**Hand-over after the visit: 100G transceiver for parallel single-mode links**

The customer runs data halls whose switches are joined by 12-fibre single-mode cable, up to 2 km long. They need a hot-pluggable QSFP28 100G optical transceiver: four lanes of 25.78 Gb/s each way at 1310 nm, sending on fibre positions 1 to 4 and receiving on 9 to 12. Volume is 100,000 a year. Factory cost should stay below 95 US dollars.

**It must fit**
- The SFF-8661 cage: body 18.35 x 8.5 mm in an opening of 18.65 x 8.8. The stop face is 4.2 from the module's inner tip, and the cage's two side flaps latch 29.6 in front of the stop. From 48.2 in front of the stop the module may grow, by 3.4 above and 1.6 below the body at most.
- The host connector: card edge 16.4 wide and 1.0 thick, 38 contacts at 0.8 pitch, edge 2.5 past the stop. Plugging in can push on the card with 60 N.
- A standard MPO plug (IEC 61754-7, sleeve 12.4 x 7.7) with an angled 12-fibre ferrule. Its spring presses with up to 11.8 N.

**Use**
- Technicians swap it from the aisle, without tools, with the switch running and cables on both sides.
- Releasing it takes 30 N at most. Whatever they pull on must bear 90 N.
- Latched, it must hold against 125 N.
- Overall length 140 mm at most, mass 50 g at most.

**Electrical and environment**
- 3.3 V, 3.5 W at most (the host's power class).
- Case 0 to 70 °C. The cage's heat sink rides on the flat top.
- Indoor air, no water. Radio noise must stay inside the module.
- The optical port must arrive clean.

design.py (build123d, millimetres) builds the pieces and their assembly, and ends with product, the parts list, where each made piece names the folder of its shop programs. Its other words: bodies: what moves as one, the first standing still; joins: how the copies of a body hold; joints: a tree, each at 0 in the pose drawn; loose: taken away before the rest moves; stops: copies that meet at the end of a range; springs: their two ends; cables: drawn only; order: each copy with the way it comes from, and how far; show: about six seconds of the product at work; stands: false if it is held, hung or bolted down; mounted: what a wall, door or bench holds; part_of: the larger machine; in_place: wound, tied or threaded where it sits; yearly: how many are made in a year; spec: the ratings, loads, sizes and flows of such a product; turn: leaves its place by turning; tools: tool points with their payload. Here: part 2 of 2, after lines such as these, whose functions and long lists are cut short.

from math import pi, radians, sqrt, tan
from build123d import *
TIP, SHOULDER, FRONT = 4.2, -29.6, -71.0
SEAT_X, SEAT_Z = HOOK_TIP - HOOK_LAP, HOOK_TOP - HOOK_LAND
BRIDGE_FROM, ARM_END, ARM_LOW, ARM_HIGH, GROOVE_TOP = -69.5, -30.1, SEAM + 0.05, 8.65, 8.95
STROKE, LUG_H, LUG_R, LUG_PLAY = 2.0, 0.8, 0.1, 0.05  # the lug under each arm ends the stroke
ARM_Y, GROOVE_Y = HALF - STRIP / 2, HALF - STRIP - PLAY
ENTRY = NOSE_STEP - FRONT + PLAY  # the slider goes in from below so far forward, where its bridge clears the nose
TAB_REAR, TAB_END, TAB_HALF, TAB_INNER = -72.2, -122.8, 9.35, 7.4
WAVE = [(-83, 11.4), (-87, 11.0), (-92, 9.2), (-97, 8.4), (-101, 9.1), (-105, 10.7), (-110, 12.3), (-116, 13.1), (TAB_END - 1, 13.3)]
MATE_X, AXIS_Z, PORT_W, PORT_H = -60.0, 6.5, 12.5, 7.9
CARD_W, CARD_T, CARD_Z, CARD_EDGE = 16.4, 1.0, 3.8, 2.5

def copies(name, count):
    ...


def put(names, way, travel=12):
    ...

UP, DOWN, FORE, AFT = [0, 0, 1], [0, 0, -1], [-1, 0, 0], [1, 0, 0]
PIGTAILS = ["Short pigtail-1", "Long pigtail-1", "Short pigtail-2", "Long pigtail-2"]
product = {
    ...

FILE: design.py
    "order": [
        *[{"group": f"lane {i}", "steps": [{"put": [f"Pigtail sleeve-{i}"]}, put([f"Isolator-{i}"], FORE), put([name], FORE)]}
          for i, name in enumerate(PIGTAILS, 1)],
        {"group": "transmitter", "steps": [
            {"put": ["Emitter base-1"]}, put(copies("Laser", 4), UP), {"put": copies("Ball lens", 4), "path": [[0.25, 0, 0], [0, 0, 6]]},
            *[put([f"@lane {i}"], FORE) for i in (1, 3, 2, 4)]]},  # each is aligned on its laser, lit through probes; the short ones first
        {"group": "engine", "steps": [
            {"put": ["Circuit board-1"]}, put(["Driver chip-1", "Amplifier chip-1"], UP), put(["@transmitter"], DOWN),
            put(["Preamplifier die-1"], UP), put(["Photodiode array-1"], UP),
            put(["Fibre array-1"], UP), put(["Receiver shield-1"], UP), put(["Laser cover-1"], UP)]},
        {"group": "port", "steps": [
            {"put": ["MT ferrule-1"]}, put(copies("Guide pin", 2), AFT), put(["Pin keeper-1"], UP), put(["MPO receptacle-1"], FORE, 20)]},
        {"group": "release", "steps": [{"put": ["Release slider-1"]}, put(["Pull tab-1"], FORE)]},  # moulded on in place
        {"group": "cover", "steps": [{"put": ["Lower shell-1"]}, {"put": ["Seam gasket-1"], "in_place": "poured"}, put(["Base pad-1", "Fibre gasket-2"], UP)]},
        {"put": ["Upper shell-1"]}, {"put": ["@release"], "path": [[-ENTRY, 0, 0], [0, 0, -14]]}, put(copies("Return spring", 2), DOWN),
        put(["Thermal pad-1", "Thermal pad-2", "Fibre gasket-1"], DOWN), put(copies("Clamp strip", 2), DOWN),
        put(["@engine"], DOWN), put(["@port"], DOWN),  # engine and port hang together by their fibres
        {"put": ["@cover"], "turn": {"at": [SEAT_X, 0, SEAT_Z], "axis": [0, -1, 0], "angle": 6},
         "path": [[-0.5, 0, -0.05], [-1.1, 0, -2], [0, 0, -10]]},
        put(copies("Screw", 2), DOWN), put(["Label-1"], DOWN), put(["Dust plug-1"], FORE, 15),
    ],
    "show": [{"move": {"unplug": 15}, "seconds": 1.5}, {"move": {"latch": STROKE}, "seconds": 1}, {"move": {"latch": 0}, "seconds": 0.5},
             {"move": {"latch": STROKE}, "seconds": 1}, {"move": {"latch": 0}, "seconds": 0.5}, {"move": {"unplug": 0}, "seconds": 1.5}],
    "stands": False, "mounted": ["Upper shell-1"], "part_of": "network switch",
    "spec": {"size": [TIP - TAB_END, 2 * TAB_HALF, WAVE[-1][1]], "grams": 45, "volts": 3.3, "watts": 3.5,
             "mates": [["Upper shell-1", "QSFP module"], ["MPO receptacle-1", "MPO adapter"], ["MT ferrule-1", "MT ferrule"]],
             "swap": {"pull": FORE, "grip": "Pull tab-1", "release": "latch", "tools": False},
             "loads": [{"joint": "latch", "newtons": 30}, {"on": "MT ferrule-1", "newtons": 11.8, "way": AFT, "at": [MATE_X, 0, AXIS_Z]},
                       {"on": "Circuit board-1", "newtons": 60, "way": FORE, "at": [CARD_EDGE, 0, CARD_Z + CARD_T / 2]},
                       {"on": "Upper shell-1", "newtons": 125, "way": AFT, "at": [SHOULDER, GROOVE_Y, ARM_HIGH]}]},
}
